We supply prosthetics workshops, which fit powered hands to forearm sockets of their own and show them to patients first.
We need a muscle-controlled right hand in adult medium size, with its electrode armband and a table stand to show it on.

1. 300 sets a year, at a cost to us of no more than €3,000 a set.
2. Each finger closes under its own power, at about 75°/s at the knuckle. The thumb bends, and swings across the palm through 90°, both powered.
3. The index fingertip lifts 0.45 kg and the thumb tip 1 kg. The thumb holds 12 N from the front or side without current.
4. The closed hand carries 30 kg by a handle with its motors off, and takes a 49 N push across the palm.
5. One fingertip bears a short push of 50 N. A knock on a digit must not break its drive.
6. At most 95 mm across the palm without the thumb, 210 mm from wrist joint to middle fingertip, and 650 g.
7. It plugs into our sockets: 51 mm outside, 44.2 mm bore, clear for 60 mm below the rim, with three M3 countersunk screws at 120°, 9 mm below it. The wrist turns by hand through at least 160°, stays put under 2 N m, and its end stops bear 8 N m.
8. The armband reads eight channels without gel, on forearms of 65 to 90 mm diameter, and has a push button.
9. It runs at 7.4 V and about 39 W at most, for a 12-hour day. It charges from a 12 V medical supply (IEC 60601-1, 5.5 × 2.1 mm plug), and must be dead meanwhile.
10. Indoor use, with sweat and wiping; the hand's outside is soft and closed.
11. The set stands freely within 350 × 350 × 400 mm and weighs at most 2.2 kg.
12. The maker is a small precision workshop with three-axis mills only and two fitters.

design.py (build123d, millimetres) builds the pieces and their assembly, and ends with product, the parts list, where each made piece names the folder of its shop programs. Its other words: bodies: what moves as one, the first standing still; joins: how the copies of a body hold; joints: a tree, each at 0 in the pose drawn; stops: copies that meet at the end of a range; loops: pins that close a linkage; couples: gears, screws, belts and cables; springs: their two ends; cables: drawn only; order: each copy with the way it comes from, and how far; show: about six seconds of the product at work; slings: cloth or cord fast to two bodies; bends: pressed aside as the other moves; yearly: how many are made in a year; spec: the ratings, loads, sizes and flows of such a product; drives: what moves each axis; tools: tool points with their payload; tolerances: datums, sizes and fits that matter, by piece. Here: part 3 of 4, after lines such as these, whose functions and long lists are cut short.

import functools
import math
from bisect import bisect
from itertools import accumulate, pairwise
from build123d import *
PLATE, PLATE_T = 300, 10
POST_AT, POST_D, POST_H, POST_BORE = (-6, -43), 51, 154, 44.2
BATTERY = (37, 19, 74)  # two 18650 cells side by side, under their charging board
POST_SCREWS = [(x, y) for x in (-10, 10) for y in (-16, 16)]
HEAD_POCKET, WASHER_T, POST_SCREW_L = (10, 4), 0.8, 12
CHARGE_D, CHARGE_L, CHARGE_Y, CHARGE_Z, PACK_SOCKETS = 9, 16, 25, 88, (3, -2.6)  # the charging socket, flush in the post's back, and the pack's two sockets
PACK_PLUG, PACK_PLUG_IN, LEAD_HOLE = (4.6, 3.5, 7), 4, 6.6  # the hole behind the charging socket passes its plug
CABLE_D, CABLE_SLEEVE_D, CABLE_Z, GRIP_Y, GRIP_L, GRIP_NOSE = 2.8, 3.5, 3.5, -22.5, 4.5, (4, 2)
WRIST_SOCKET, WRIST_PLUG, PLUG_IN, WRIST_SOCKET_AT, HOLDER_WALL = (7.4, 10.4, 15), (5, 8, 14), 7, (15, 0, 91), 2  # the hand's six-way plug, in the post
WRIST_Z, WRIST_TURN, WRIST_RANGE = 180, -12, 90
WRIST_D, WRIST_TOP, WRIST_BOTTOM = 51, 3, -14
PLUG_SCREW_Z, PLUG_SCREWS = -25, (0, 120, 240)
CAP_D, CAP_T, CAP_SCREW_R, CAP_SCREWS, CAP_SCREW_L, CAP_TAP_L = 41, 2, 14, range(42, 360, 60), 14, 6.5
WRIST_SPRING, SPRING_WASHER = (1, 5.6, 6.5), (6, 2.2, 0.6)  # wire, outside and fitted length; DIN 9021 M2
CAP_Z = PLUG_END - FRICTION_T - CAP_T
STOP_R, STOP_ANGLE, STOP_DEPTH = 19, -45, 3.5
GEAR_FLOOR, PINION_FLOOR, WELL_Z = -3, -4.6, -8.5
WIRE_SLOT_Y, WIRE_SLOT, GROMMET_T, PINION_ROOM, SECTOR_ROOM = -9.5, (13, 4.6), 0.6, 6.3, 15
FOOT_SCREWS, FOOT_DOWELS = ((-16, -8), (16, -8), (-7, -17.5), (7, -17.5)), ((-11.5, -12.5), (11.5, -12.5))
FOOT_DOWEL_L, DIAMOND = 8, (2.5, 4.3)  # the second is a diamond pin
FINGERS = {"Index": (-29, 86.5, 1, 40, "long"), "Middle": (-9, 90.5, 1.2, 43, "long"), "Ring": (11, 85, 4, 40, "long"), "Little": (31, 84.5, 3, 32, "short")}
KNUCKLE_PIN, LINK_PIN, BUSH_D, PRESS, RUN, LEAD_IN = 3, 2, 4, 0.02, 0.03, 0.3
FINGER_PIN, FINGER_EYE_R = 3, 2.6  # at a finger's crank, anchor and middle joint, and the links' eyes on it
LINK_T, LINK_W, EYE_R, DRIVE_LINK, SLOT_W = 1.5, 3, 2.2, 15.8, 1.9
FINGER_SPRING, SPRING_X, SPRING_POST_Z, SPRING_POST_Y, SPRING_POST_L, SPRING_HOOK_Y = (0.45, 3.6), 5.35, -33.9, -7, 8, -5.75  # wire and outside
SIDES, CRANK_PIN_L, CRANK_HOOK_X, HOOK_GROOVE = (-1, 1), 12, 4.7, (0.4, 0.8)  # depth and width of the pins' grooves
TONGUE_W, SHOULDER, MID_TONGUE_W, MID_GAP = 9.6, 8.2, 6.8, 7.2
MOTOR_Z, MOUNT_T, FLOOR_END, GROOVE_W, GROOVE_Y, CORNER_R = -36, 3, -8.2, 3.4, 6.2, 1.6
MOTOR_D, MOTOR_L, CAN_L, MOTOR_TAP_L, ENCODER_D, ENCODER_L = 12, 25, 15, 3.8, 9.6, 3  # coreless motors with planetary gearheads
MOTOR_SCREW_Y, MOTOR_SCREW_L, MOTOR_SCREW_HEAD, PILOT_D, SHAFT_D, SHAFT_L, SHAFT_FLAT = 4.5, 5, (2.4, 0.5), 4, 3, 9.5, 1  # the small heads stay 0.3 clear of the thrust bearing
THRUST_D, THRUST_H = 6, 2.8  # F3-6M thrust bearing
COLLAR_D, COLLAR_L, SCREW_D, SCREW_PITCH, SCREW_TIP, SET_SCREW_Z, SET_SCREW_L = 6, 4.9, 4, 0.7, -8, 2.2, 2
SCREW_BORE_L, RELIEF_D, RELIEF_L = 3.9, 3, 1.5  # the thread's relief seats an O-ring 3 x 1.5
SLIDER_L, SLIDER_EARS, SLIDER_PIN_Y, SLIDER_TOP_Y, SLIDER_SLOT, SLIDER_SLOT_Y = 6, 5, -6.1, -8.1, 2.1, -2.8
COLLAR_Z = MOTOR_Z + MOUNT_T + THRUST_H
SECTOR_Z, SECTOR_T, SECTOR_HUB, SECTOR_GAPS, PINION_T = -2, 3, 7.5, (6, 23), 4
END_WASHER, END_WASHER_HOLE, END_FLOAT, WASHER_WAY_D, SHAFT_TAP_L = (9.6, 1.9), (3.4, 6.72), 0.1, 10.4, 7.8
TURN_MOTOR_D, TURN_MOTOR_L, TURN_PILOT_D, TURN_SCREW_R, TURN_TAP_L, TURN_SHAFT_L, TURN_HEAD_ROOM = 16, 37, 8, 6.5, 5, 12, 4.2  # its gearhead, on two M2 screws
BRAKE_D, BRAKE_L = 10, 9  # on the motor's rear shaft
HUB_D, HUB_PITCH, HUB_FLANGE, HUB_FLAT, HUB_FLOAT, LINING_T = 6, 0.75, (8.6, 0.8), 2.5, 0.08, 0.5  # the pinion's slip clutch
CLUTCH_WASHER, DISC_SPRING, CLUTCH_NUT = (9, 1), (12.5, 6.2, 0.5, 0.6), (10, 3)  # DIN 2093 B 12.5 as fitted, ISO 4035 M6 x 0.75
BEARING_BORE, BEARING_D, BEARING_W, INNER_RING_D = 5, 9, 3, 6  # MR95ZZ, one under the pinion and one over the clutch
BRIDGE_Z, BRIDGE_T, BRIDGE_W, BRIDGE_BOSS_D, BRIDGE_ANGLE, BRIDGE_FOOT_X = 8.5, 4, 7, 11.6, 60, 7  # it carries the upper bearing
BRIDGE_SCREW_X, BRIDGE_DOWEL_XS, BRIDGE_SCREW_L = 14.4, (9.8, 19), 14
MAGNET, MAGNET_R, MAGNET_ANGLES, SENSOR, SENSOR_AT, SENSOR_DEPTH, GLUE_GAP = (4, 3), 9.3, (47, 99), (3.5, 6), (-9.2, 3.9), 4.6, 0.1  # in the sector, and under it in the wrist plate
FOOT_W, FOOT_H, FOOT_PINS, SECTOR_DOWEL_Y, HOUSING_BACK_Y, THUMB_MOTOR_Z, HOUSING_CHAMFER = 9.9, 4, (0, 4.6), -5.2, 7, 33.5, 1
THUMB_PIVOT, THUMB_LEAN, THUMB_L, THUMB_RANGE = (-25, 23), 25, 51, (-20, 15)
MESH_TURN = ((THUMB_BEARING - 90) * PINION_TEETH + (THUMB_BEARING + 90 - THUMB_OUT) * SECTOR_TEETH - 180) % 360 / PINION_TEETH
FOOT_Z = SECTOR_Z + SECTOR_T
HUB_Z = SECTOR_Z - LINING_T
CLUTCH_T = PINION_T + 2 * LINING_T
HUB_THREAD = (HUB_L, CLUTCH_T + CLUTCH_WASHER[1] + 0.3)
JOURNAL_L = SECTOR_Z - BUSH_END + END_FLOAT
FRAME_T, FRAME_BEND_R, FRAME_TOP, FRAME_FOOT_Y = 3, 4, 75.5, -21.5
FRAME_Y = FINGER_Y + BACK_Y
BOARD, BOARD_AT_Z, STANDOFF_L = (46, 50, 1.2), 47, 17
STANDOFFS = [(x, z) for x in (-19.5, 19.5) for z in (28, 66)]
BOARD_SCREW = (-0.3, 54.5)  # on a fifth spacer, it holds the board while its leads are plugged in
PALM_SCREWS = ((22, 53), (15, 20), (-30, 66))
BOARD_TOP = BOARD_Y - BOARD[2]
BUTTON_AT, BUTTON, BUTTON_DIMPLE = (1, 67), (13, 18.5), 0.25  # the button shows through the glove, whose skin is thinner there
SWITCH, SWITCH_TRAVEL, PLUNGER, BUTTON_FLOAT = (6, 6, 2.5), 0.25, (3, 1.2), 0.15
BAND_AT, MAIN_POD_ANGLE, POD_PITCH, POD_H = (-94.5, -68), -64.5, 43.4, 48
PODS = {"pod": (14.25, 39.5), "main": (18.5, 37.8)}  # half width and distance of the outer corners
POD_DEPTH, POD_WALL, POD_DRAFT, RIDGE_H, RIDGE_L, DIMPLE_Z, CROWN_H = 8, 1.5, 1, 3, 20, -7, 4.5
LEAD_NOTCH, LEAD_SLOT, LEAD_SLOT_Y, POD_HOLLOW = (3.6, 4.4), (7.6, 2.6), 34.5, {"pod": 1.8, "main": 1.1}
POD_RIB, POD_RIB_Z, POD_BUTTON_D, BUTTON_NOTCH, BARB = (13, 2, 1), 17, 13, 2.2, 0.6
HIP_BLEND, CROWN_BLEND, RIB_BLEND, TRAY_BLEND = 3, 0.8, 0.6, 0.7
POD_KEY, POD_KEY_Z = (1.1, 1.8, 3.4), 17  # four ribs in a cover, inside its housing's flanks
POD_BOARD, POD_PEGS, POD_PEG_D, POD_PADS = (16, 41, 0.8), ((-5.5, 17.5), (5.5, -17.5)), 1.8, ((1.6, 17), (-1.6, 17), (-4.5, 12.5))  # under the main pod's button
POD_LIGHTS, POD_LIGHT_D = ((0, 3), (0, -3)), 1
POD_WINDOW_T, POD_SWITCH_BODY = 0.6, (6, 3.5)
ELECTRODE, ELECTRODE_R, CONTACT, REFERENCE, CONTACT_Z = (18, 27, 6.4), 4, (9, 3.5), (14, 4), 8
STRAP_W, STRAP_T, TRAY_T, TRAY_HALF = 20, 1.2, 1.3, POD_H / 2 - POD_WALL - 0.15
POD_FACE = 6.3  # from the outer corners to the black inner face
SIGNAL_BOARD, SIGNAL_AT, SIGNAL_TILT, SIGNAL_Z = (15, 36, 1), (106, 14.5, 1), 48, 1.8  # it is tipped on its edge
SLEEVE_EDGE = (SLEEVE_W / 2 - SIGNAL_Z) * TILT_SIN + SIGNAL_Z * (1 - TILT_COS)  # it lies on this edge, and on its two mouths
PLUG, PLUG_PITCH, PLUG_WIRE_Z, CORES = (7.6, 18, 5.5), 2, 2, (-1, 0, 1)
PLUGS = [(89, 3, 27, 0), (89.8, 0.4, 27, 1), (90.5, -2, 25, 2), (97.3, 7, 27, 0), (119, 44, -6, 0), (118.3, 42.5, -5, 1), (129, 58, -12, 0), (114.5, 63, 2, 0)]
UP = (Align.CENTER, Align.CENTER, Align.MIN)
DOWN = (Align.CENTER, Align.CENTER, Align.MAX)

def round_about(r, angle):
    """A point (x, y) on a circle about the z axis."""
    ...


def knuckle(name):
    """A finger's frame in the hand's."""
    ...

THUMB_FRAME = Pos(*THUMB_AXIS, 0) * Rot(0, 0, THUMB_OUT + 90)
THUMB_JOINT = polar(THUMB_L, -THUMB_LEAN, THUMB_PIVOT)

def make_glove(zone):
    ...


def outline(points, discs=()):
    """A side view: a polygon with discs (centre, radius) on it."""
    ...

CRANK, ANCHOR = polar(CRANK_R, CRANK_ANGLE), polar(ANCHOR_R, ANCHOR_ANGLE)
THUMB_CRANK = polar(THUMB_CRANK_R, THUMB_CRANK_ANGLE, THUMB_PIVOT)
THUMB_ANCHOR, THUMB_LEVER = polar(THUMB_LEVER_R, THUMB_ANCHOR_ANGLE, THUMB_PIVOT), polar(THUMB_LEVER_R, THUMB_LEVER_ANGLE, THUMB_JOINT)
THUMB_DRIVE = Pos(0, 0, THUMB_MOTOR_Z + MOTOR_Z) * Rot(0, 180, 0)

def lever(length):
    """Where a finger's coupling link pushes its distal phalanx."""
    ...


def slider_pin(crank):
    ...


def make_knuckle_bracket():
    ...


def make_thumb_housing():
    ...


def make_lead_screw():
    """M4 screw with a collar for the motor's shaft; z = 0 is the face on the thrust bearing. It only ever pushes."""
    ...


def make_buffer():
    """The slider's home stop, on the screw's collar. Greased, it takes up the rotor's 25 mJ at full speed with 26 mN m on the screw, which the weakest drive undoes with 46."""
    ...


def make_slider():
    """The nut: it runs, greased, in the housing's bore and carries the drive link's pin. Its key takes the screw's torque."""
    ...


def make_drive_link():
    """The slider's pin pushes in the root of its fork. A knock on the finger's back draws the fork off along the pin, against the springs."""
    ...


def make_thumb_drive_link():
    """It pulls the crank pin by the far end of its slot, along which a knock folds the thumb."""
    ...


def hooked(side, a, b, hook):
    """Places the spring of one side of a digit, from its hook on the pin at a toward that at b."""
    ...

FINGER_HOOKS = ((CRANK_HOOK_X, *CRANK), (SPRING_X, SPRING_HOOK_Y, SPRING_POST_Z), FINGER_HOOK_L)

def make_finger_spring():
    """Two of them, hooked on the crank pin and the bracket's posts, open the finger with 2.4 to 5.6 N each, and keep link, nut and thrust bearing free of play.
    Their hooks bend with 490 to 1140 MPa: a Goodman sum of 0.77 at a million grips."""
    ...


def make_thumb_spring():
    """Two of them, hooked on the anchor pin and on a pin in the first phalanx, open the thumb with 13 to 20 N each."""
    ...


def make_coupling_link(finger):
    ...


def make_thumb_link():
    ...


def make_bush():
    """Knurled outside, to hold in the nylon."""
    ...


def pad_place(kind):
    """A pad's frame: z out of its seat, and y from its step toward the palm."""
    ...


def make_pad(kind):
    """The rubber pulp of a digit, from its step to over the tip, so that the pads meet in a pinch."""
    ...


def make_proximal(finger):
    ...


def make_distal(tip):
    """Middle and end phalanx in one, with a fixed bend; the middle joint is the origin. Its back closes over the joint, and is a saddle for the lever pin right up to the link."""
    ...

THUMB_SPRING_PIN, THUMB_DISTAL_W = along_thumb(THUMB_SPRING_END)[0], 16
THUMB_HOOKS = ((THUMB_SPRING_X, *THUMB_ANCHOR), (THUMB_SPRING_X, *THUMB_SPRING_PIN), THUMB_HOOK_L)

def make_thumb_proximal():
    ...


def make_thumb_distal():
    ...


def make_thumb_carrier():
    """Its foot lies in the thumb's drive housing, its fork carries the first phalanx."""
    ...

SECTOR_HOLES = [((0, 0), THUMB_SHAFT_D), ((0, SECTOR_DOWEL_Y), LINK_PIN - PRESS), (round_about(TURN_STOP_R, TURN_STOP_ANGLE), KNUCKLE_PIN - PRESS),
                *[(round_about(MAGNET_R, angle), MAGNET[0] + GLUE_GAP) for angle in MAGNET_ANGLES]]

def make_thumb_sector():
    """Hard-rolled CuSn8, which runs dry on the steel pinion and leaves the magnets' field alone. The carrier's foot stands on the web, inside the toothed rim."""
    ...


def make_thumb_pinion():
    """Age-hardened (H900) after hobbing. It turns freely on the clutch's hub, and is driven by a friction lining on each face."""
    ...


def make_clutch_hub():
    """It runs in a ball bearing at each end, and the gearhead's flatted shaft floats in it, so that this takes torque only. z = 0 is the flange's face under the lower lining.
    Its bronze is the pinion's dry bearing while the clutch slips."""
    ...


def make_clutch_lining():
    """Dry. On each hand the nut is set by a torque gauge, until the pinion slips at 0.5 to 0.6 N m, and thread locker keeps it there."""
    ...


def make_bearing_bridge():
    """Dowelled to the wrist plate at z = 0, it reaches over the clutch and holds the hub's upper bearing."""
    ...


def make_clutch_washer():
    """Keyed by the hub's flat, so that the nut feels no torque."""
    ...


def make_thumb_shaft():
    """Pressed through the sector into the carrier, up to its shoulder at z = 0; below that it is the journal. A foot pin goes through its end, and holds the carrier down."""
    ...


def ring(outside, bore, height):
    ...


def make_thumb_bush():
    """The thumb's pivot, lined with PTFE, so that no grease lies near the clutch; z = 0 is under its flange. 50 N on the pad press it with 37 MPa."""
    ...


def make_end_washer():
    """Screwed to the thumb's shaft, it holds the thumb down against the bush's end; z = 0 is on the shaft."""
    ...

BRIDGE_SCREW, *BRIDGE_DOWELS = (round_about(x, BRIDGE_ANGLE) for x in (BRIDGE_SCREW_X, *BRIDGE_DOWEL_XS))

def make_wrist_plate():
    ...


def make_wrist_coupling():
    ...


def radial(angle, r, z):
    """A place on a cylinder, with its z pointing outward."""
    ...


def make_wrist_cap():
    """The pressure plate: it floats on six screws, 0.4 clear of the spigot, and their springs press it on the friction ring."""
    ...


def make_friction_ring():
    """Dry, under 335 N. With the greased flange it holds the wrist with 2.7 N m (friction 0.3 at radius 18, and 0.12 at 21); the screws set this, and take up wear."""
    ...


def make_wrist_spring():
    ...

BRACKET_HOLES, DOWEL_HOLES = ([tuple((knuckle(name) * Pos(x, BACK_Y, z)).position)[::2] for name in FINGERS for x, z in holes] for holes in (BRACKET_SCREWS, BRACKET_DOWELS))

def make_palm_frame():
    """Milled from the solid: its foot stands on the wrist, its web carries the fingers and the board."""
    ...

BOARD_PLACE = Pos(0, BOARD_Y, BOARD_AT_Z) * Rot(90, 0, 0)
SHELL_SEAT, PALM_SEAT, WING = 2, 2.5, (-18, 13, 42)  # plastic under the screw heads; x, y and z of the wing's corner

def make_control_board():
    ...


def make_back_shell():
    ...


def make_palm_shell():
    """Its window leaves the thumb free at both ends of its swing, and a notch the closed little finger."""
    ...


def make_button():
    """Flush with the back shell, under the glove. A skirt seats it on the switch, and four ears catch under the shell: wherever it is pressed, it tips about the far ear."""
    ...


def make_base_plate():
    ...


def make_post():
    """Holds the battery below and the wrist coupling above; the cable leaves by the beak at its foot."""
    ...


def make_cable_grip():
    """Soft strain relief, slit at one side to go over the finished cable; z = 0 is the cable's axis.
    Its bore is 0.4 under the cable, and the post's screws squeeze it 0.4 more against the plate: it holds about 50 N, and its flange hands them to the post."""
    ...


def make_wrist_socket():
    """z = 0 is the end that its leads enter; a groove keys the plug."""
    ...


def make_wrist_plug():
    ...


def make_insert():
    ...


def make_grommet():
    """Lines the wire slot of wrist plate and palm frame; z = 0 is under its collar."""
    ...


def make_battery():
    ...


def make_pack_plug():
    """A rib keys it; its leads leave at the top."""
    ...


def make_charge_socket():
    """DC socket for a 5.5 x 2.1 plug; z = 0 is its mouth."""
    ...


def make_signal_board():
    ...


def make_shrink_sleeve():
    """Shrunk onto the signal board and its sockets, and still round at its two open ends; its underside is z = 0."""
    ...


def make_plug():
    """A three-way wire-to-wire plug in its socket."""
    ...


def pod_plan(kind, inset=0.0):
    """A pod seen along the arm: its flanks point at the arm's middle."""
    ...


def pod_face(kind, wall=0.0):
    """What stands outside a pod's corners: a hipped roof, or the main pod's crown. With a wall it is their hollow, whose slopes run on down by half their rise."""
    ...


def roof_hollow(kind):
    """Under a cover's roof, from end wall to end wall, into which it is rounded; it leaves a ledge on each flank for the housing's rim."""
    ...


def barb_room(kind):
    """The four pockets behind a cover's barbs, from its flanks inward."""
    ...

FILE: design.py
def lead_way(kind):
    """Where the ribbon leaves a cover's top: an open notch, or the main pod's closed slot."""
    catch, _, inside = barb_room(kind)
    with BuildPart(mode=Mode.PRIVATE) as way_out:
        with BuildSketch(Plane.XY.offset(inside - 0.5)):
            with Locations((0, catch if kind == "pod" else LEAD_SLOT_Y)):
                RectangleRounded(*LEAD_NOTCH, 1.5) if kind == "pod" else RectangleRounded(*LEAD_SLOT, 1)
        extrude(amount=12)
    return way_out.part


def pod_cover(kind):
    """An orange channel that snaps over the pod's housing; four ribs keep it from sliding sideways."""
    half, out = PODS[kind]
    lean, (catch, barb_x, inside) = math.tan(math.radians(POD_DRAFT)), barb_room(kind)
    rim, top, back = out - POD_DEPTH, POD_H / 2, out - POD_WALL
    with BuildPart() as cover:
        side = [(out, top), (rim, top - lean * POD_DEPTH), (rim, inside + lean * (back - rim) / 2), (back, inside - lean * (back - rim) / 2)]
        extrude(outline(side + [(y, -z) for y, z in side[::-1]]), half, both=True)
        for x in (-half, barb_x):
            for way in (-1, 1):
                barb = [(rim, way * (inside + 0.3)), (rim, way * inside), (catch - 0.5, way * (inside - BARB)), (catch, way * (inside - BARB)), (catch, way * (inside + 0.3))]
                extrude(Pos(x, 0, 0) * outline(barb), half - barb_x, dir=(1, 0, 0))
        with BuildSketch():
            Polygon(*pod_plan(kind), align=None)
            with BuildLine():
                hollow = ThreePointArc((-half * rim / out, rim), (0, rim + POD_HOLLOW[kind]), (half * rim / out, rim))
                Polyline(hollow @ 1, (half, rim - 6), (-half, rim - 6), hollow @ 0)
            make_face(mode=Mode.SUBTRACT)
        extrude(amount=POD_H, both=True, mode=Mode.INTERSECT)
        add(pod_face(kind))
        add(roof_hollow(kind), mode=Mode.SUBTRACT)
        flank = half * (back - POD_KEY[1]) / out - 0.2 - TRAY_T - 0.05
        with Locations(*[(x * (flank - POD_KEY[0] / 2), back - POD_KEY[1], z * POD_KEY_Z) for x in (-1, 1) for z in (-1, 1)]):
            Box(POD_KEY[0], POD_KEY[1] + POD_WALL - 0.1, POD_KEY[2], align=(Align.CENTER, Align.MIN, Align.CENTER))
        add(lead_way(kind), mode=Mode.SUBTRACT)
    return cover.part


def make_pod_cover():
    with BuildPart() as cover:
        add(pod_cover("pod"))
        with Locations(Pos(0, PODS["pod"][1] + RIDGE_H - 0.7, DIMPLE_Z) * Rot(-90, 0, 0)):
            Cone(1.1, 1.5, 1, align=UP, mode=Mode.SUBTRACT)
    return cover.part


CROWN_Y = PODS["main"][1] + CROWN_H
POD_BUTTON_Y, POD_SOCKET, POD_BOARD_Y = CROWN_Y - 3.7, 2.6, PODS["main"][1] - POD_WALL + 0.4


def make_main_cover():
    """Its two ribs stand higher than the button, and guard it; the button's hole has three notches."""
    with BuildPart() as cover:
        add(pod_cover("main"))
        for z in (-POD_RIB_Z, POD_RIB_Z):
            for y, less in ((CROWN_Y - 1.3, 0), (CROWN_Y + POD_RIB[2], 0.7)):
                with BuildSketch(Plane.XZ.offset(-y)):
                    with Locations((0, z)):
                        SlotOverall(POD_RIB[0] - less, POD_RIB[1] + 0.4 - less)
            loft()
        fillet(cover.edges().group_by(Axis.Y)[-1], RIB_BLEND)
        with Locations(Pos(0, CROWN_Y - 4, 0) * Rot(-90, 0, 0)):
            Cylinder(POD_BUTTON_D / 2 + 0.2, 6, align=UP, mode=Mode.SUBTRACT)
            with PolarLocations(POD_BUTTON_D / 2, 3, 90):
                Box(BUTTON_NOTCH, BUTTON_NOTCH, 6, rotation=(0, 0, 45), align=UP, mode=Mode.SUBTRACT)
    return cover.part


def make_pod_button():
    """z = 0 is its flange's underside; a socket for the switch and its two LEDs, which shine through the thin floors of two blind holes."""
    with BuildPart() as button:
        with BuildSketch(Plane.XZ):
            Polygon((4.2, 0), (POD_BUTTON_D / 2 + 0.9, 0), (POD_BUTTON_D / 2 + 0.9, 1), (POD_BUTTON_D / 2, 1), (POD_BUTTON_D / 2 - 0.05, 4), (POD_BUTTON_D / 2 - 0.5, 4.4), (0, 4.4), (0, POD_SOCKET), (4.15, POD_SOCKET), align=None)
        revolve(axis=Axis.Z)
        with Locations(*[(x, y, POD_SOCKET + POD_WINDOW_T) for x, y in POD_LIGHTS]):
            Cylinder(POD_LIGHT_D / 2, POD_SOCKET, align=UP, mode=Mode.SUBTRACT)
    return button.part


def make_pod_switch():
    """z = 0 is the top of its plunger."""
    with BuildPart() as switch:
        with Locations((0, 0, -0.7)):
            Box(*POD_SWITCH_BODY, POD_BUTTON_Y + POD_SOCKET - 0.7 - POD_BOARD_Y - POD_BOARD[2], align=DOWN)
        Cylinder(PLUNGER[0] / 2 + 0.03, PLUNGER[1] + SWITCH_TRAVEL, align=DOWN, mode=Mode.SUBTRACT)
    return switch.part


def make_pod_board():
    """It bridges the strap, and carries the switch; its y runs down the pod."""
    with BuildPart() as board:
        with BuildSketch():
            RectangleRounded(*POD_BOARD[:2], 1)
            with Locations(*[(x, -z) for x, z in POD_PEGS]):
                Circle(POD_PEG_D / 2 + 0.1, mode=Mode.SUBTRACT)
        extrude(amount=POD_BOARD[2])
    return board.part


def strap_line(kind):
    """How far the strap's middle lies from the arm's."""
    return PODS[kind][1] - POD_WALL - STRAP_T / 2 + 0.1


def tray(kind, wall=0.0):
    """A pod housing's outside, or its hollow; it widens from the arm outward."""
    half, out = PODS[kind]
    rim = out - POD_WALL
    with BuildPart(mode=Mode.PRIVATE) as solid:
        for y in (out - POD_FACE + wall, rim):
            with BuildSketch(Plane.XZ.offset(-y)):
                Rectangle(2 * (half * y / out - 0.2 - wall), 2 * (TRAY_HALF - wall - (rim - y) * math.tan(math.radians(POD_DRAFT))))
        loft()
        floor, corners, _ = solid.edges().group_by(Axis.Y)
        fillet(floor + corners if wall else floor.filter_by(Axis.Z), TRAY_BLEND + TRAY_T - wall)  # outside, the ends stay square for the cover's barbs
    return solid.part


def strap_notch(kind):
    return Pos(0, strap_line(kind) - STRAP_T / 2 + 0.1, 0) * Solid.make_box(50, 3, STRAP_W + 0.4, Plane((-25, 0, -STRAP_W / 2 - 0.2)))


def lead_notch(kind):
    """In a housing's top: from its face, or in the main pod from its rim."""
    width, y = (LEAD_NOTCH[0], PODS[kind][1] - POD_FACE - 2.5) if kind == "pod" else (LEAD_SLOT[0], LEAD_SLOT_Y - 0.9)
    return Solid.make_box(width, 5, 5, Plane((-width / 2, y, TRAY_HALF - 2.5)))


def pod_housing(kind):
    """A black tray with a window for the electrode, a notch for its lead and one in each flank for the strap."""
    with BuildPart() as housing:
        add(tray(kind))
        add(tray(kind, TRAY_T), mode=Mode.SUBTRACT)
        with BuildSketch(Plane.XZ.offset(POD_FACE - PODS[kind][1])):
            RectangleRounded(ELECTRODE[0] + 0.3, ELECTRODE[1] + 0.3, ELECTRODE_R)
        extrude(amount=-2, mode=Mode.SUBTRACT)
        add([strap_notch(kind), lead_notch(kind)], mode=Mode.SUBTRACT)
    return housing.part


def make_pod_housing():
    return pod_housing("pod")


def make_main_housing():
    """Two pegs carry the switch's board."""
    floor = PODS["main"][1] - POD_FACE + TRAY_T
    with BuildPart() as housing:
        add(pod_housing("main"))
        with Locations(*[Pos(x, floor, z) * Rot(-90, 0, 0) for x, z in POD_PEGS]):
            Cone(POD_PEG_D / 2 + 0.6, POD_PEG_D / 2 + 0.5, POD_BOARD_Y - floor, align=UP)
            Cylinder(POD_PEG_D / 2, POD_BOARD_Y + POD_BOARD[2] + 0.4 - floor, align=UP)
    return housing.part


POD_ANGLES = [MAIN_POD_ANGLE] + [MAIN_POD_ANGLE + 180 + POD_PITCH * (k - 3) for k in range(7)]
POD_KINDS = ["main"] + ["pod"] * 7


def make_strap():
    """An elastic ring, as it lies in the eight pods; the main pod is toward +y."""
    def corners(offset):
        lines = [(math.radians(a - MAIN_POD_ANGLE + 90), strap_line(k) + offset) for a, k in zip(POD_ANGLES, POD_KINDS)]
        return [((p * math.sin(b) - q * math.sin(a)) / math.sin(b - a), (q * math.cos(a) - p * math.cos(b)) / math.sin(b - a)) for (a, p), (b, q) in zip(lines, lines[1:] + lines[:1])]

    with BuildPart() as strap:
        for offset, mode in ((STRAP_T / 2, Mode.ADD), (-STRAP_T / 2, Mode.SUBTRACT)):
            with BuildSketch() as view:
                Polygon(*corners(offset), align=None)
                fillet(view.vertices(), 2 + offset)
            extrude(amount=STRAP_W / 2, both=True, mode=mode)
    return strap.part


def contact_plan(size):
    with BuildSketch() as view:
        RectangleRounded(*size, 0.8)
    return view.sketch


def make_electrode():
    """Bought electrode with its amplifier; z = 0 is its back, and three bars lie in its face."""
    with BuildPart() as electrode:
        with BuildSketch():
            RectangleRounded(*ELECTRODE[:2], ELECTRODE_R)
        extrude(amount=ELECTRODE[2])
        fillet(electrode.edges().group_by(Axis.Z)[-1], 1)
        with BuildSketch():
            RectangleRounded(ELECTRODE[0] + 2, ELECTRODE[1] + 2, ELECTRODE_R + 1)
        extrude(amount=POD_FACE - POD_WALL - STRAP_T + 0.1 - TRAY_T)
        for y, size in ((-CONTACT_Z, CONTACT), (0, REFERENCE), (CONTACT_Z, CONTACT)):
            extrude(Pos(0, y, ELECTRODE[2] - 0.5) * contact_plan(size), 1, mode=Mode.SUBTRACT)
    return electrode.part


def make_contact(size):
    with BuildPart() as bar:
        extrude(contact_plan(size), 1)
    return bar.part


# ---- Bought parts

def gearmotor(d, length, pilot, screw, screw_r, tap):
    """Coreless motor with its planetary gearhead; z = 0 is its face, with a pilot and two tapped holes."""
    with BuildPart() as motor:
        Cylinder(d / 2, length - CAN_L, align=DOWN)
        Cylinder(MOTOR_D / 2 - 0.1, length, align=DOWN)
        Cylinder((pilot - PRESS) / 2, 0.7, align=UP)
        Hole(SHAFT_D / 2 + 0.02, 5)
        with Locations((0, screw_r), (0, -screw_r)):
            Hole(screw / 2, tap)
    return motor.part


def make_motor():
    return gearmotor(MOTOR_D, MOTOR_L, PILOT_D, 1.6, MOTOR_SCREW_Y, MOTOR_TAP_L)


def make_turn_motor():
    return gearmotor(TURN_MOTOR_D, TURN_MOTOR_L, TURN_PILOT_D, 2, TURN_SCREW_R, TURN_TAP_L)


def make_turn_brake():
    """Its springs hold the motor's shaft until its coil is fed; z = 0 is on the motor's end, and its lead leaves toward -y."""
    with BuildPart() as brake:
        Cylinder(BRAKE_D / 2, BRAKE_L, align=DOWN)
        with Locations((0, -BRAKE_D / 2, -BRAKE_L / 2)):
            Box(2, 2, 1, mode=Mode.SUBTRACT)
    return brake.part


def make_angle_sensor():
    """Potted Hall probe that reads the direction of the field between the sector's two magnets, through the wrist plate; z = 0 is its tip."""
    with BuildPart() as sensor:
        Cylinder(SENSOR[0] / 2, SENSOR[1], align=DOWN)
    return sensor.part


def make_magnet():
    with BuildPart() as magnet:
        Cylinder(MAGNET[0] / 2, MAGNET[1], align=UP)
        chamfer(magnet.edges().filter_by(GeomType.CIRCLE), 0.2)
    return magnet.part


def make_motor_shaft(length):
    with BuildPart() as shaft:
        with Locations((0, 0, length)):
            Cylinder(SHAFT_D / 2, length + 4.95, align=DOWN)
        with Locations((0, -SHAFT_FLAT, 0.8)):
            Box(SHAFT_D, SHAFT_D, length, align=(Align.CENTER, Align.MAX, Align.MIN), mode=Mode.SUBTRACT)
    return shaft.part


def make_encoder():
    """Capped Hall encoder on the motor's end, z = 0. Its own six-core ribbon leaves by a slit toward -y, so that it needs no room for a plug."""
    with BuildPart() as encoder:
        Cylinder(ENCODER_D / 2, ENCODER_L, align=DOWN)
        with Locations((0, -ENCODER_D / 2, -ENCODER_L / 2)):
            Box(5.2, 3, 1, mode=Mode.SUBTRACT)
    return encoder.part


def make_disc_spring():
    """As it is fitted; z = 0 is under its bore."""
    outside, bore, thick, high = DISC_SPRING
    with BuildPart() as disc:
        with BuildSketch(Plane.XZ):
            Polygon((bore / 2, 0), (outside / 2, high - thick), (outside / 2, high), (bore / 2, thick), align=None)
        revolve(axis=Axis.Z)
    return disc.part


def make_clutch_nut():
    with BuildPart() as nut:
        with BuildSketch():
            RegularPolygon(CLUTCH_NUT[0] / 2, 6, major_radius=False)
            Circle(HUB_D / 2, mode=Mode.SUBTRACT)
        extrude(amount=CLUTCH_NUT[1])
    return nut.part


def make_hook_pin(d, length, *necks):
    """A pin with grooves for springs' hooks, that far from its start."""
    depth, width = HOOK_GROOVE
    with BuildPart() as pin:
        add(make_dowel(d, length))
        add([Pos(0, 0, neck - width / 2) * ring(2 * d, d - 2 * depth, width) for neck in necks], mode=Mode.SUBTRACT)
    return pin.part


def make_standoff():
    """M2 male-female spacer; z = 0 is the shoulder."""
    with BuildPart() as standoff:
        with BuildSketch():
            RegularPolygon(1.75, 6, major_radius=False, rotation=30)
        extrude(amount=STANDOFF_L)
        Cylinder(1, 3, align=DOWN)
        with Locations((0, 0, STANDOFF_L)):
            Hole(1, 6)
    return standoff.part


def make_switch():
    """z = 0 is the top of its plunger."""
    with BuildPart() as switch:
        with Locations((0, 0, -SWITCH[2])):
            Box(*SWITCH[:2], SWITCH[2] - 0.7, align=UP)
        Cylinder(PLUNGER[0] / 2 + 0.03, PLUNGER[1] + SWITCH_TRAVEL, align=DOWN, mode=Mode.SUBTRACT)
    return switch.part


def make_plunger():
    with BuildPart() as plunger:
        Cylinder(PLUNGER[0] / 2, PLUNGER[1], align=DOWN)
    return plunger.part


def make_dowel(d, length):
    # The pins that sit in nylon have a straight knurl at one end, which is not drawn
    with BuildPart() as dowel:
        Cylinder(d / 2, length, align=UP)
        chamfer(dowel.edges().filter_by(GeomType.CIRCLE), d / 10)
    return dowel.part


def make_diamond_pin():
    """Its head is relieved toward the frame's round dowel, so that it only clocks the frame."""
    with BuildPart() as pin:
        add(make_dowel(KNUCKLE_PIN, FOOT_DOWEL_L))
        with BuildSketch(Plane.XY.offset(FOOT_DOWEL_L - FRAME_T)):
            Circle(KNUCKLE_PIN)
            Polygon((DIAMOND[0] / 2, 0), (0, DIAMOND[1] / 2), (-DIAMOND[0] / 2, 0), (0, -DIAMOND[1] / 2), align=None, mode=Mode.SUBTRACT)
        extrude(amount=FRAME_T, mode=Mode.SUBTRACT)
    return pin.part


def key_socket(across, top, depth):
    with BuildSketch(Plane.XY.offset(top), mode=Mode.PRIVATE) as socket:
        RegularPolygon(across / 2, 6, major_radius=False)
    return Solid.extrude(socket.sketch.face(), (0, 0, -depth))


def make_cap_screw(d, length):
    with BuildPart() as screw:
        Cylinder(d / 2, length, align=DOWN)
        Cylinder({2: 3.8, 3: 5.5}[d] / 2, d, align=UP)
        add(key_socket({2: 1.5, 3: 2.5}[d], d, 0.55 * d), mode=Mode.SUBTRACT)
    return screw.part


def make_motor_screw():
    """JCIS 10-70 no. 0 pan head, M1.6 x 5."""
    with BuildPart() as screw:
        Cylinder(0.8, MOTOR_SCREW_L, align=DOWN)
        Cylinder(MOTOR_SCREW_HEAD[0] / 2, MOTOR_SCREW_HEAD[1], align=UP)
        with Locations(*[Pos(0, 0, MOTOR_SCREW_HEAD[1]) * Rot(0, 0, turn) for turn in (0, 90)]):
            Box(1.4, 0.35, 0.45, align=DOWN, mode=Mode.SUBTRACT)
    return screw.part


def make_flat_screw(d, length):
    with BuildPart() as screw:
        Cylinder(d / 2, length, align=DOWN)
        Cone(d / 2, 1.12 * d, 0.62 * d, align=DOWN)
        add(key_socket({2: 1.3, 3: 2}[d], 0, 0.44 * d), mode=Mode.SUBTRACT)
    return screw.part


def make_button_screw():
    """ISO 7380 M4."""
    with BuildPart() as screw:
        with BuildSketch(Plane.XZ):
            with BuildLine():
                Polyline((1.55, 2.2), (0, 2.2), (0, -POST_SCREW_L), (2, -POST_SCREW_L), (2, 0), (3.8, 0), (3.8, 0.33))
                RadiusArc((3.8, 0.33), (1.55, 2.2), -4.5)
            make_face()
        revolve(axis=Axis.Z)
        add(key_socket(2.5, 2.2, 1.3), mode=Mode.SUBTRACT)
    return screw.part


def make_set_screw(length):
    with BuildPart() as screw:
        Cylinder(1, length, align=DOWN)
        with BuildSketch():
            RegularPolygon(0.45, 6, major_radius=False)
        extrude(amount=-1, mode=Mode.SUBTRACT)
    return screw.part


# ---- Places

HAND = Pos(*POST_AT, WRIST_Z) * Rot(0, 0, WRIST_TURN)
POST = Pos(*POST_AT, PLATE_T)
UNDER_PLATE = [POST * Pos(x, y, HEAD_POCKET[1] - PLATE_T) * Rot(180, 0, 0) for x, y in POST_SCREWS]
KNUCKLES = [HAND * knuckle(name) for name in FINGERS]
LENGTHS = [finger[3] for finger in FINGERS.values()]
TIPS = [finger[4] for finger in FINGERS.values()]
MIDDLES = [place * Pos(0, 0, length) for place, length in zip(KNUCKLES, LENGTHS)]
CARRIER = HAND * THUMB_FRAME
DRIVES = KNUCKLES + [CARRIER * THUMB_DRIVE]
MOTORS = [place * Pos(0, 0, MOTOR_Z) for place in DRIVES]
TURN_MOTOR = HAND * Pos(0, 0, WELL_Z) * Rot(0, 0, 90)
TURN_BRAKE = HAND * Pos(0, 0, WELL_Z - TURN_MOTOR_L)
TURN_ENCODER = TURN_BRAKE * Pos(0, 0, -BRAKE_L)
HUB_BEARINGS = [HAND * Pos(0, 0, z) for z in (PINION_FLOOR - BEARING_W, BRIDGE_Z)]
DIGITS = [(place, (0, 0), CRANK, ANCHOR) for place in KNUCKLES] + [(CARRIER, THUMB_PIVOT, THUMB_CRANK, THUMB_ANCHOR)]
POD_PLACES = [Pos(*BAND_AT, PLATE_T + POD_H / 2) * Rot(0, 0, angle - 90) for angle in POD_ANGLES]
ELECTRODES = [place * Pos(0, strap_line(kind) - STRAP_T / 2, 0) * Rot(90, 0, 0) for place, kind in zip(POD_PLACES, POD_KINDS)]
HAND_SWITCH = HAND * Pos(BUTTON_AT[0], BOARD_TOP - SWITCH[2], BUTTON_AT[1]) * Rot(90, 0, 0)
POD_SWITCH = POD_PLACES[0] * Pos(0, POD_BUTTON_Y + POD_SOCKET, 0) * Rot(-90, 0, 0)
HUB = TURN_MOTOR * Pos(0, 0, HUB_Z - WELL_Z) * Rot(0, 0, MESH_TURN)
DISCS = HUB * Pos(0, 0, CLUTCH_T + CLUTCH_WASHER[1])
SHAFT_END = CARRIER * Pos(0, 0, SECTOR_Z - JOURNAL_L) * Rot(180, 0, 0)
UNDER_CAP = [HAND * Pos(*round_about(CAP_SCREW_R, a), CAP_Z) * Rot(180, 0, 0) for a in CAP_SCREWS]
POD_BOARD_PLACE = POD_PLACES[0] * Pos(0, POD_BOARD_Y, 0) * Rot(-90, 0, 0)
SIGNAL = Pos(*SIGNAL_AT[:2], PLATE_T + SLEEVE_EDGE) * Rot(0, 0, SIGNAL_AT[2]) * Rot(0, SIGNAL_TILT, 0)
PLUG_PLACES = [Pos(x, y, PLATE_T + tier * PLUG[2]) * Rot(0, 0, turn) for x, y, turn, tier in PLUGS]


def across(at, length):
    """Places a pin of that length across a digit, at a point of its side view."""
    return Pos(-length / 2, *at) * Rot(0, 90, 0)


def linking(a, b):
    """Places a link from a to b, in the middle of a digit."""
    return Plane((-LINK_T / 2, *a), x_dir=(0, b[0] - a[0], b[1] - a[1]), z_dir=(1, 0, 0)).location


def facing(x, y, z, side):
    """Places a screw or spacer on the hand, with its z toward the palm (1) or the back (-1)."""
    return HAND * Pos(x, y, z) * Rot(-90 * side, 0, 0)


if __name__ == "__main__":
    bracket, motor, shaft, encoder, lead_screw, slider, drive_link = make_knuckle_bracket(), make_motor(), make_motor_shaft(SHAFT_L), make_encoder(), make_lead_screw(), make_slider(), make_drive_link()
    proximal, coupling_link, distal, pad, bush = make_proximal("Ring"), make_coupling_link("Index"), make_distal("long"), make_pad("long"), make_bush()
    pod_cover_, pod_housing_, electrode, contact, reference = make_pod_cover(), make_pod_housing(), make_electrode(), make_contact(CONTACT), make_contact(REFERENCE)
    washer, cage, set_screw, standoff, plug = ring(THRUST_D, 3.2, 0.8), ring(THRUST_D - 0.2, SHAFT_D, THRUST_H - 0.8), make_set_screw(SET_SCREW_L), make_standoff(), make_plug()
    finger_spring, thumb_spring, wrist_spring, disc_spring, spring_washer, insert = make_finger_spring(), make_thumb_spring(), make_wrist_spring(), make_disc_spring(), ring(*SPRING_WASHER), make_insert()
    crank_pin, spring_post = make_hook_pin(FINGER_PIN, CRANK_PIN_L, *[CRANK_PIN_L / 2 + side * CRANK_HOOK_X for side in SIDES]), make_hook_pin(LINK_PIN, SPRING_POST_L, SPRING_HOOK_Y - SPRING_POST_Y)
    outer_ring, inner_ring = ring(BEARING_D, INNER_RING_D + 2 * RUN, BEARING_W), ring(INNER_RING_D, BEARING_BORE, BEARING_W)

    motor_screw, buffer, lining, pack_plug, magnet = make_motor_screw(), make_buffer(), make_clutch_lining(), make_pack_plug(), make_magnet()
    pins = {size: make_dowel(*size) for size in ((2, 5), (2, 6), (2, 8), (2, 12), (2, 14), (2, 16), (3, 5), (3, 8), (3, 12), (3, 14))}
    caps = {size: make_cap_screw(*size) for size in ((2, 5), (2, 8), (2, CAP_SCREW_L), (3, 8), (3, BRIDGE_SCREW_L))}
    flats = {size: make_flat_screw(*size) for size in ((2, 6), (3, 8))}
    post_washer, post_screw, plunger = ring(9, 4.3, WASHER_T), make_button_screw(), make_plunger()
    assembly = Compound(children=[
        make_base_plate(),  # Base plate-1
        POST * make_post(),  # Post-1
        *[POST * Pos(x, y, 0) * Rot(180, 0, 0) * insert for x, y in POST_SCREWS],  # Insert
        *[place * post_washer for place in UNDER_PLATE],  # Post washer
        *[place * Pos(0, 0, WASHER_T) * post_screw for place in UNDER_PLATE],  # Post screw
        POST * make_battery(),  # Battery-1
        *[POST * Pos(x, 0, BATTERY[2] - PACK_PLUG_IN) * pack_plug for x in PACK_SOCKETS],  # Pack plug
        POST * radial(90, CHARGE_Y, CHARGE_Z) * make_charge_socket(),  # Charge socket-1
        POST * Pos(0, GRIP_Y, CABLE_Z) * make_cable_grip(),  # Cable grip-1
        POST * Pos(*WRIST_SOCKET_AT) * make_wrist_socket(),  # Wrist socket-1
        POST * Pos(*WRIST_SOCKET_AT) * Pos(0, 0, WRIST_SOCKET[2] - PLUG_IN) * make_wrist_plug(),  # Wrist plug-1
        HAND * make_wrist_coupling(),  # Wrist coupling-1
        *[Pos(*POST_AT, WRIST_Z) * radial(a, POST_D / 2 - 0.24, PLUG_SCREW_Z) * flats[3, 8] for a in PLUG_SCREWS],  # Coupling screw
        HAND * make_wrist_plate(),  # Wrist plate-1
        HAND * Pos(*round_about(STOP_R, STOP_ANGLE), WRIST_BOTTOM - 3) * pins[3, 8],  # Stop pin-1
        HAND * Pos(0, 0, CAP_Z + CAP_T) * make_friction_ring(),  # Friction ring-1
        HAND * Pos(0, 0, CAP_Z) * make_wrist_cap(),  # Wrist cap-1
        *[place * wrist_spring for place in UNDER_CAP],  # Wrist spring
        *[place * Pos(0, 0, WRIST_SPRING[2]) * spring_washer for place in UNDER_CAP],  # Spring washer
        *[place * Pos(0, 0, WRIST_SPRING[2] + SPRING_WASHER[2]) * caps[2, CAP_SCREW_L] for place in UNDER_CAP],  # Cap screw
        HAND * make_palm_frame(),  # Palm frame-1
        *[HAND * Pos(x, y, WRIST_TOP + FRAME_T) * caps[3, 8] for x, y in FOOT_SCREWS],  # Frame screw
        HAND * Pos(*FOOT_DOWELS[0], WRIST_TOP + FRAME_T - FOOT_DOWEL_L) * pins[3, FOOT_DOWEL_L],  # Frame dowel-1
        HAND * Pos(*FOOT_DOWELS[1], WRIST_TOP + FRAME_T - FOOT_DOWEL_L) * make_diamond_pin(),  # Diamond pin-1
        HAND * Pos(0, WIRE_SLOT_Y, WRIST_TOP + FRAME_T) * make_grommet(),  # Grommet-1
        *[place * bracket for place in KNUCKLES],  # Knuckle bracket
        *[facing(x, FRAME_Y + FRAME_T, z, 1) * flats[2, 6] for x, z in BRACKET_HOLES],  # Bracket screw
        *[facing(x, FRAME_Y + FRAME_T, z, -1) * pins[2, 5] for x, z in DOWEL_HOLES],  # Bracket dowel
        *[place * motor for place in MOTORS],  # Gearmotor
        TURN_MOTOR * make_turn_motor(),  # Turn motor-1
        TURN_BRAKE * make_turn_brake(),  # Turn brake-1
        *[place * shaft for place in MOTORS],  # Gearmotor shaft
        TURN_MOTOR * Rot(0, 0, MESH_TURN) * make_motor_shaft(TURN_SHAFT_L),  # Turn motor shaft-1
        *[place * Pos(0, 0, -MOTOR_L) * Rot(0, 0, turn) * encoder for place, turn in zip(MOTORS, (0, 0, 0, 0, 180))],  # Encoder
        TURN_ENCODER * encoder,  # Encoder-6
        *[place * Pos(0, side * MOTOR_SCREW_Y, MOUNT_T) * motor_screw for place in MOTORS for side in SIDES],  # Motor screw
        *[HAND * Pos(side * TURN_SCREW_R, 0, PINION_FLOOR) * caps[2, 8] for side in SIDES],  # Turn motor screw
        *[place * Pos(0, 0, MOUNT_T) * washer for place in MOTORS],  # Thrust washer
        *[place * Pos(0, 0, MOUNT_T + 0.8) * cage for place in MOTORS],  # Thrust cage
        *[place * Pos(0, 0, COLLAR_Z) * lead_screw for place in DRIVES],  # Lead screw
        *[place * Pos(0, 0, COLLAR_Z + COLLAR_L + RELIEF_L / 2) * buffer for place in DRIVES],  # Buffer
        *[place * Pos(0, -SHAFT_FLAT - SET_SCREW_L, COLLAR_Z + SET_SCREW_Z) * Rot(90, 0, 0) * set_screw for place in DRIVES],  # Set screw
        *[place * Pos(0, 0, slider_pin(crank)[1]) * slider for place, _, crank, _ in DIGITS],  # Slider
        *[place * linking(slider_pin(CRANK), CRANK) * drive_link for place in KNUCKLES],  # Drive link
        CARRIER * linking(slider_pin(THUMB_CRANK), THUMB_CRANK) * make_thumb_drive_link(),  # Thumb drive link-1
        *[place * across(slider_pin(crank), 5) * pins[2, 5] for place, _, crank, _ in DIGITS],  # Slider pin
        *[place * across(CRANK, CRANK_PIN_L) * crank_pin for place in KNUCKLES],  # Crank pin
        CARRIER * across(THUMB_CRANK, 8) * pins[2, 8],  # Thumb crank pin-1
        *[place * Pos(side * SPRING_X, SPRING_POST_Y, SPRING_POST_Z) * Rot(-90, 0, 0) * spring_post for place in KNUCKLES for side in SIDES],  # Spring post
        *[place * hooked(side, *FINGER_HOOKS) * finger_spring for place in KNUCKLES for side in SIDES],  # Finger spring
        CARRIER * across(THUMB_SPRING_PIN, 14) * pins[2, 14],  # Spring pin-1
        *[CARRIER * hooked(side, *THUMB_HOOKS) * thumb_spring for side in SIDES],  # Thumb spring
        *[place * across(pivot, 14) * pins[3, 14] for place, pivot, _, _ in DIGITS],  # Knuckle pin
        *[place * across(ANCHOR, 14) * pins[3, 14] for place in KNUCKLES],  # Anchor pin
        CARRIER * across(THUMB_ANCHOR, 14) * pins[2, 14],  # Thumb anchor pin-1
        *[place * Pos(side * TONGUE_W / 2, *pivot) * Rot(0, -90 * side, 0) * bush for place, pivot, _, _ in DIGITS for side in (-1, 1)],  # Bush
        *[KNUCKLES[k] * proximal for k in (0, 2)],  # Proximal phalanx
        KNUCKLES[1] * make_proximal("Middle"),  # Long proximal phalanx-1
        KNUCKLES[3] * make_proximal("Little"),  # Short proximal phalanx-1
        *[KNUCKLES[k] * linking(ANCHOR, lever(LENGTHS[k])) * coupling_link for k in (0, 2)],  # Coupling link
        KNUCKLES[1] * linking(ANCHOR, lever(LENGTHS[1])) * make_coupling_link("Middle"),  # Long coupling link-1
        KNUCKLES[3] * linking(ANCHOR, lever(LENGTHS[3])) * make_coupling_link("Little"),  # Short coupling link-1
        *[place * distal for place in MIDDLES[:3]],  # Distal phalanx
        MIDDLES[3] * make_distal("short"),  # Short distal phalanx-1
        *[place * across((0, 0), 12) * pins[3, 12] for place in MIDDLES],  # Joint pin
        *[place * across(lever(0), 12) * pins[2, 12] for place in MIDDLES],  # Lever pin
        *[place * pad_place("long") * pad for place in MIDDLES[:3]],  # Tip pad
        MIDDLES[3] * pad_place("short") * make_pad("short"),  # Short tip pad-1
        CARRIER * pad_place("thumb") * make_pad("thumb"),  # Thumb tip pad-1
        HUB * make_clutch_hub(),  # Clutch hub-1
        *[place * outer_ring for place in HUB_BEARINGS],  # Hub bearing outer ring
        *[place * inner_ring for place in HUB_BEARINGS],  # Hub bearing inner ring
        HAND * Pos(0, 0, WRIST_TOP) * Rot(0, 0, BRIDGE_ANGLE) * make_bearing_bridge(),  # Bearing bridge-1
        *[HAND * Pos(x, y, WRIST_TOP - 5) * pins[3, 8] for x, y in BRIDGE_DOWELS],  # Bridge dowel
        HAND * Pos(*BRIDGE_SCREW, BRIDGE_Z + BRIDGE_T) * caps[3, BRIDGE_SCREW_L],  # Bridge screw-1
        HUB * Pos(0, 0, LINING_T) * make_thumb_pinion(),  # Thumb pinion-1
        *[HUB * Pos(0, 0, z) * lining for z in (0, CLUTCH_T - LINING_T)],  # Clutch lining
        HUB * Pos(0, 0, CLUTCH_T) * Rot(0, 0, 180) * make_clutch_washer(),  # Clutch washer-1
        *[place * disc_spring for place in (DISCS, DISCS * Pos(0, 0, 2 * DISC_SPRING[3]) * Rot(180, 0, 0))],  # Disc spring
        DISCS * Pos(0, 0, 2 * DISC_SPRING[3]) * make_clutch_nut(),  # Clutch nut-1
        CARRIER * Pos(0, 0, GEAR_FLOOR) * make_thumb_bush(),  # Thumb bush-1
        CARRIER * Pos(0, 0, SECTOR_Z) * make_thumb_shaft(),  # Thumb shaft-1
        SHAFT_END * make_end_washer(),  # End washer-1
        SHAFT_END * Pos(0, 0, END_WASHER[1]) * flats[3, 8],  # End screw-1
        CARRIER * Pos(*SECTOR_HOLES[2][0], FOOT_Z - 5) * pins[3, 5],  # Turn stop pin-1
        CARRIER * Pos(0, 0, SECTOR_Z) * make_thumb_sector(),  # Thumb sector-1
        *[CARRIER * Pos(*at, SECTOR_Z) * magnet for at, _ in SECTOR_HOLES[3:]],  # Sector magnet
        HAND * Pos(*SENSOR_AT, WELL_Z + SENSOR_DEPTH) * make_angle_sensor(),  # Angle sensor-1
        CARRIER * make_thumb_carrier(),  # Thumb carrier-1
        CARRIER * Pos(0, SECTOR_DOWEL_Y, SECTOR_Z + 0.5) * pins[2, 6],  # Sector dowel-1
        DRIVES[4] * make_thumb_housing(),  # Thumb housing-1
        *[CARRIER * across((y, FOOT_Z + FOOT_H / 2), 14) * pins[2, 14] for y in FOOT_PINS],  # Foot pin
        CARRIER * make_thumb_proximal(),  # Thumb proximal phalanx-1
        CARRIER * make_thumb_distal(),  # Thumb distal phalanx-1
        CARRIER * linking(THUMB_ANCHOR, THUMB_LEVER) * make_thumb_link(),  # Thumb link-1
        *[CARRIER * across(at, 16) * pins[2, 16] for at in (THUMB_JOINT, THUMB_LEVER)],  # Thumb pin
        *[facing(x, FRAME_Y, z, -1) * standoff for x, z in [*STANDOFFS, BOARD_SCREW]],  # Standoff
        HAND * BOARD_PLACE * make_control_board(),  # Control board-1
        facing(BOARD_SCREW[0], BOARD_TOP, BOARD_SCREW[1], -1) * caps[2, 5],  # Board screw-1
        HAND_SWITCH * make_switch(),  # Switch-1
        HAND_SWITCH * plunger,  # Switch plunger-1
        HAND * make_button(),  # Button-1
        HAND * make_back_shell(),  # Back shell-1
        *[facing(x, BOARD_TOP - SHELL_SEAT, z, -1) * caps[2, 8] for x, z in STANDOFFS],  # Back screw
        HAND * make_palm_shell(),  # Palm shell-1
        *[facing(x, FRAME_Y + FRAME_T + PALM_SEAT, z, 1) * caps[2, 5] for x, z in PALM_SCREWS],  # Palm screw
        HAND * make_glove("hand"),  # Glove hand-1
        HAND * make_glove("index sleeve"),  # Glove index sleeve-1
        HAND * make_glove("middle sleeve"),  # Glove middle sleeve-1
        HAND * make_glove("ring sleeve"),  # Glove ring sleeve-1
        HAND * make_glove("little sleeve"),  # Glove little sleeve-1
        HAND * make_glove("index tip"),  # Glove index tip-1
        HAND * make_glove("middle tip"),  # Glove middle tip-1
        HAND * make_glove("ring tip"),  # Glove ring tip-1
        HAND * make_glove("little tip"),  # Glove little tip-1
        HAND * make_glove("thumb ball"),  # Glove thumb ball-1
        HAND * make_glove("thumb tip"),  # Glove thumb tip-1
        POD_PLACES[0] * make_main_housing(),  # Main pod housing-1
        POD_PLACES[0] * make_main_cover(),  # Main pod cover-1
        POD_SWITCH * Pos(0, 0, -POD_SOCKET) * make_pod_button(),  # Pod button-1
        POD_BOARD_PLACE * make_pod_board(),  # Pod board-1
        POD_SWITCH * make_pod_switch(),  # Pod switch-1
        POD_SWITCH * plunger,  # Pod switch plunger-1
        *[place * pod_housing_ for place in POD_PLACES[1:]],  # Pod housing
        *[place * pod_cover_ for place in POD_PLACES[1:]],  # Pod cover
        POD_PLACES[0] * make_strap(),  # Strap-1
        *[place * electrode for place in ELECTRODES],  # Electrode
        *[place * Pos(0, y, ELECTRODE[2] - 0.5) * contact for place in ELECTRODES for y in (-CONTACT_Z, CONTACT_Z)],  # Electrode contact
        *[place * Pos(0, 0, ELECTRODE[2] - 0.5) * reference for place in ELECTRODES],  # Reference contact
        SIGNAL * make_shrink_sleeve(),  # Shrink sleeve-1
        SIGNAL * Pos(0, 0, SIGNAL_Z) * make_signal_board(),  # Signal board-1
        *[place * plug for place in PLUG_PLACES],  # Plug
    ])


# ---- The product

def spot(place, *at):
    """A point of a frame (x, y, z, or y, z of a digit's side view) in the product's."""
    return [round(v, 3) for v in (place * Pos(*(0, *at)[-3:])).position]


def way(place, *along):
    return [round(a - b, 5) for a, b in zip((place * Pos(*along)).position, place.position)]


def copies(name, *numbers):
    return [f"{name}-{k}" for k in (numbers if len(numbers) > 1 else range(1, numbers[0] + 1))]


def put(names, place, along, travel):
    return {"put": [names] if isinstance(names, str) else names, "from": way(place, *along), "travel": travel}


def hinge(name, on, moves, place, at, **more):
    return {"name": name, "type": "hinge", "on": on, "moves": moves, "at": spot(place, *at), "axis": way(place, -1, 0, 0), **more}


def made(name, material, finish, **more):
    return {name: {"folder": name.lower().replace(" ", "_"), "material": material, "finish": finish, **more}}


def tapped(d, a, b, male=False):
    return {"male": male, "d": d, "pitch": {1.6: 0.35, 2: 0.4, 3: 0.5, SCREW_D: SCREW_PITCH, HUB_D: HUB_PITCH}[d], "from": list(a), "to": list(b)}


X, Y, Z, BACK, BELOW, WORLD = (1, 0, 0), (0, 1, 0), (0, 0, 1), (0, -1, 0), (0, 0, -1), Location()
NAMES = [name.lower() for name in FINGERS] + ["thumb"]
PROXIMALS = ["Proximal phalanx-1", "Long proximal phalanx-1", "Proximal phalanx-2", "Short proximal phalanx-1", "Thumb proximal phalanx-1"]
DISTALS = [*copies("Distal phalanx", 3), "Short distal phalanx-1", "Thumb distal phalanx-1"]
LINKS = ["Coupling link-1", "Long coupling link-1", "Coupling link-2", "Short coupling link-1", "Thumb link-1"]
HOUSINGS = [*copies("Knuckle bracket", 4), "Thumb housing-1"]
FORKS = [*copies("Knuckle bracket", 4), "Thumb carrier-1"]
SLEEVES = [f"Glove {name} sleeve-1" for name in NAMES[:4]] + ["Glove thumb ball-1"]
STALLS = [f"Glove {name} tip-1" for name in NAMES]
PADS = [*copies("Tip pad", 3), "Short tip pad-1", "Thumb tip pad-1"]
DRIVE_LINKS, CRANK_PINS = [*copies("Drive link", 4), "Thumb drive link-1"], [*copies("Crank pin", 4), "Thumb crank pin-1"]
ANCHOR_PINS, HUB_RINGS = [*copies("Anchor pin", 4), "Thumb anchor pin-1"], [[f"Hub bearing {ring_} ring-{k}" for ring_ in ("outer", "inner")] for k in (1, 2)]
JOINT_PINS = [[f"Joint pin-{k}", f"Lever pin-{k}"] for k in range(1, 5)] + [copies("Thumb pin", 2)]
FOOT_PIN_COPIES, MAGNET_COPIES, PLUG_COPIES = copies("Foot pin", len(FOOT_PINS)), copies("Sector magnet", len(MAGNET_ANGLES)), copies("Plug", len(PLUGS))
FRAME_PINS = ["Frame dowel-1", "Diamond pin-1"]
OUTER_JOINTS = [((0, length), lever(length)) for length in LENGTHS] + [(THUMB_JOINT, THUMB_LEVER)]
POD_HOUSINGS, POD_COVERS = ["Main pod housing-1", *copies("Pod housing", 7)], ["Main pod cover-1", *copies("Pod cover", 7)]
SKIN, ORANGE, DARK = "#c68d5e rubber", "#e8621e plastic", "dark grey plastic"
GEARMOTOR = "coreless DC motor 12 mm with two-stage steel planetary gearhead, 7.4 V 770 rpm, 38 mN m rated at 0.55 A, 68 mN m at 1 A"
TURN_GEARMOTOR = ("coreless DC motor with four-stage steel planetary gearhead 16 mm, 7.4 V 38 rpm, 0.3 N m rated at 0.3 A, gearhead 1.4 N m at most, "
                  "and spring-applied brake of 3 mN m, lifted by 0.15 A")
TACTILE, SEALED = "sealed tactile switch 6 x 6 x 2.5, 12 V 50 mA, 4 N", "sealed tactile switch 6 x 3.5 x 3.7, 12 V 50 mA, 4 N"
MYO = "dry myoelectrode 18 x 27 with amplifier, 3.3 V 3 mA, three steel bars"
KNURLED = "hinge pin, knurled at one end,"
MOTOR_THREADS, TURN_THREADS = ([tapped(d, (0, side * r, 0), (0, side * r, -depth)) for side in SIDES] for d, r, depth in ((1.6, MOTOR_SCREW_Y, MOTOR_TAP_L), (2, TURN_SCREW_R, TURN_TAP_L)))

pieces = {
    **made("Base plate", "acrylic", "#cfd1cb plastic"), **made("Post", "PETG", "white plastic"),
    **made("Wrist plate", "aluminium 6061-T6", "black anodised aluminium"), **made("Wrist coupling", "aluminium 6061-T6", "black anodised aluminium"),
    **made("Wrist cap", "stainless steel 304", "stainless steel"), **made("Friction ring", "phenolic laminate", "brown plastic"),
    **made("Palm frame", "aluminium 7075-T6", "aluminium"), **made("Knuckle bracket", "aluminium 6061-T6", "grey anodised aluminium"),
    **made("Thumb housing", "aluminium 6061-T6", "grey anodised aluminium"), **made("Thumb carrier", "aluminium 7075-T6", "aluminium"),
    **made("Lead screw", "stainless steel 303", "stainless steel", threads=[tapped(4, (0, 0, SCREW_TIP - COLLAR_Z), (0, 0, COLLAR_L + RELIEF_L), True)]),
    **made("Slider", "phosphor bronze", "bronze", threads=[tapped(4, (0, 0, SLIDER_L / 2), (0, 0, -SLIDER_L / 2))]), **made("Bush", "phosphor bronze", "bronze"),

    **{k: v for name in DRIVE_LINKS + LINKS for k, v in made(name[:-2], "phosphor bronze", "bronze").items()},
    **{k: v for name in ("Finger spring", "Thumb spring", "Wrist spring") for k, v in made(name, "spring steel", "steel").items()},
    **made("Thumb sector", "phosphor bronze", "bronze"), **made("Thumb pinion", "stainless steel 17-4PH", "stainless steel"),
    **{k: v for name in PROXIMALS + DISTALS for k, v in made(name[:-2], "PA12", DARK).items()}, **made("Button", "PA12", DARK),
    **{k: v for name in PADS for k, v in made(name[:-2], "rubber NBR", "black rubber").items()},
    **made("Thumb shaft", "stainless steel 303", "stainless steel"), **made("End washer", "stainless steel 303", "stainless steel"),
    **made("Clutch hub", "phosphor bronze", "bronze", threads=[tapped(HUB_D, (0, 0, HUB_THREAD[0]), (0, 0, HUB_THREAD[1]), True)]), **made("Clutch washer", "stainless steel 304", "stainless steel"),
    **made("Clutch lining", "phenolic laminate", "brown plastic"), **made("Bearing bridge", "aluminium 6061-T6", "aluminium"),
    **made("Control board", "FR4", "green plastic"), **made("Signal board", "FR4", "#4f5a48 plastic"), **made("Pod board", "FR4", "green plastic"),
    **made("Back shell", "PA12", "#eeeae2 plastic"), **made("Palm shell", "PA12", "#eeeae2 plastic"),
    **{k: v for name in ["Glove hand-1"] + SLEEVES + STALLS for k, v in made(name[:-2], "silicone", SKIN).items()},
    **made("Pod cover", "ABS", ORANGE), **made("Main pod cover", "ABS", ORANGE), **made("Pod button", "ABS", ORANGE),
    **made("Pod housing", "ABS", "black plastic"), **made("Main pod housing", "ABS", "black plastic"), **made("Strap", "silicone", "black rubber"),
    "Gearmotor": {"bought": GEARMOTOR, "finish": "steel", "grams": 14, "threads": MOTOR_THREADS}, "Gearmotor shaft": {"bought": GEARMOTOR, "finish": "steel", "grams": 0.8},
    "Turn motor": {"bought": TURN_GEARMOTOR, "finish": "steel", "grams": 33, "threads": TURN_THREADS}, "Turn motor shaft": {"bought": TURN_GEARMOTOR, "finish": "steel", "grams": 0.9},
    "Turn brake": {"bought": TURN_GEARMOTOR, "finish": "blackened steel", "grams": 5},
    "Angle sensor": {"bought": "potted Hall angle sensor 3.5 x 6, absolute, 3.3 V 6 mA, analogue output, with three-core lead", "finish": "black plastic", "grams": 0.2},
    **{f"Hub bearing {ring_} ring": {"bought": "shielded ball bearing MR95ZZ, 5 x 9 x 3", "finish": "steel", "grams": grams} for ring_, grams in (("outer", 0.4), ("inner", 0.2))},
    "Thumb bush": {"bought": "flanged dry plain bush ISO 3547, 8 x 10 x 9.5, bronze lined with PTFE", "material": "phosphor bronze", "finish": "bronze", "grams": 3},
    "Motor screw": {"bought": "precision screw JCIS 10-70 no. 0 pan head M1.6 x 5, hardened", "finish": "steel", "grams": 0.08, "threads": [tapped(1.6, (0, 0, 0), (0, 0, -MOTOR_SCREW_L), True)]},
    "Encoder": {"bought": "two-channel Hall encoder 10 mm, 3.3 V 5 mA, 7 pulses a turn, with six-core ribbon and keyed SH plug", "finish": "black plastic", "grams": 1.2},
    "Thrust washer": {"bought": "thrust ball bearing F3-6M", "finish": "steel", "grams": 0.15}, "Thrust cage": {"bought": "thrust ball bearing F3-6M", "finish": "steel", "grams": 0.25},
    "Disc spring": {"bought": "disc spring DIN 2093 B 12.5", "material": "spring steel", "finish": "blackened steel", "grams": 0.36},
    "Spring washer": {"bought": "large washer DIN 9021 M2, 2.2 x 6 x 0.6", "material": "stainless steel 304", "finish": "steel", "grams": 0.12},
    "Battery": {"bought": "lithium-ion pack 7.4 V 2000 mAh, two 18650 cells, with protection circuit, thermistor, fused 1 A charger (9 to 20 V in, reverse-proof; opens both output poles while charging) and two keyed sockets",
                "finish": "blue plastic", "grams": 100},
    "Charge socket": {"bought": "moulded DC socket 5.5 x 2.1, 3 A, with a lead of 120 mm", "material": "PVC", "finish": "black plastic", "grams": 2},
    "Pack plug": {"bought": "two-way keyed plug, 7 A, crimped", "material": "PA6", "finish": "white plastic", "grams": 0.2},
    "Wrist socket": {"bought": "six-way keyed socket, two 7 A and four signal contacts, crimped", "material": "PA6", "finish": "black plastic", "grams": 1.2},
    "Wrist plug": {"bought": "six-way keyed plug, two 7 A and four signal contacts, crimped", "material": "PA6", "finish": "black plastic", "grams": 1.2},
    "Cable grip": {"bought": "slit strain relief with flange, for cable of 2.6 to 3 mm, Shore A 80", "material": "TPE", "finish": "white plastic", "grams": 0.5},
    "Standoff": {"bought": "hexagon spacer M2 x 17, male-female", "finish": "brass", "grams": 1.2, "threads": [tapped(2, (0, 0, 0), (0, 0, -3), True), tapped(2, (0, 0, STANDOFF_L), (0, 0, STANDOFF_L - 6))]},
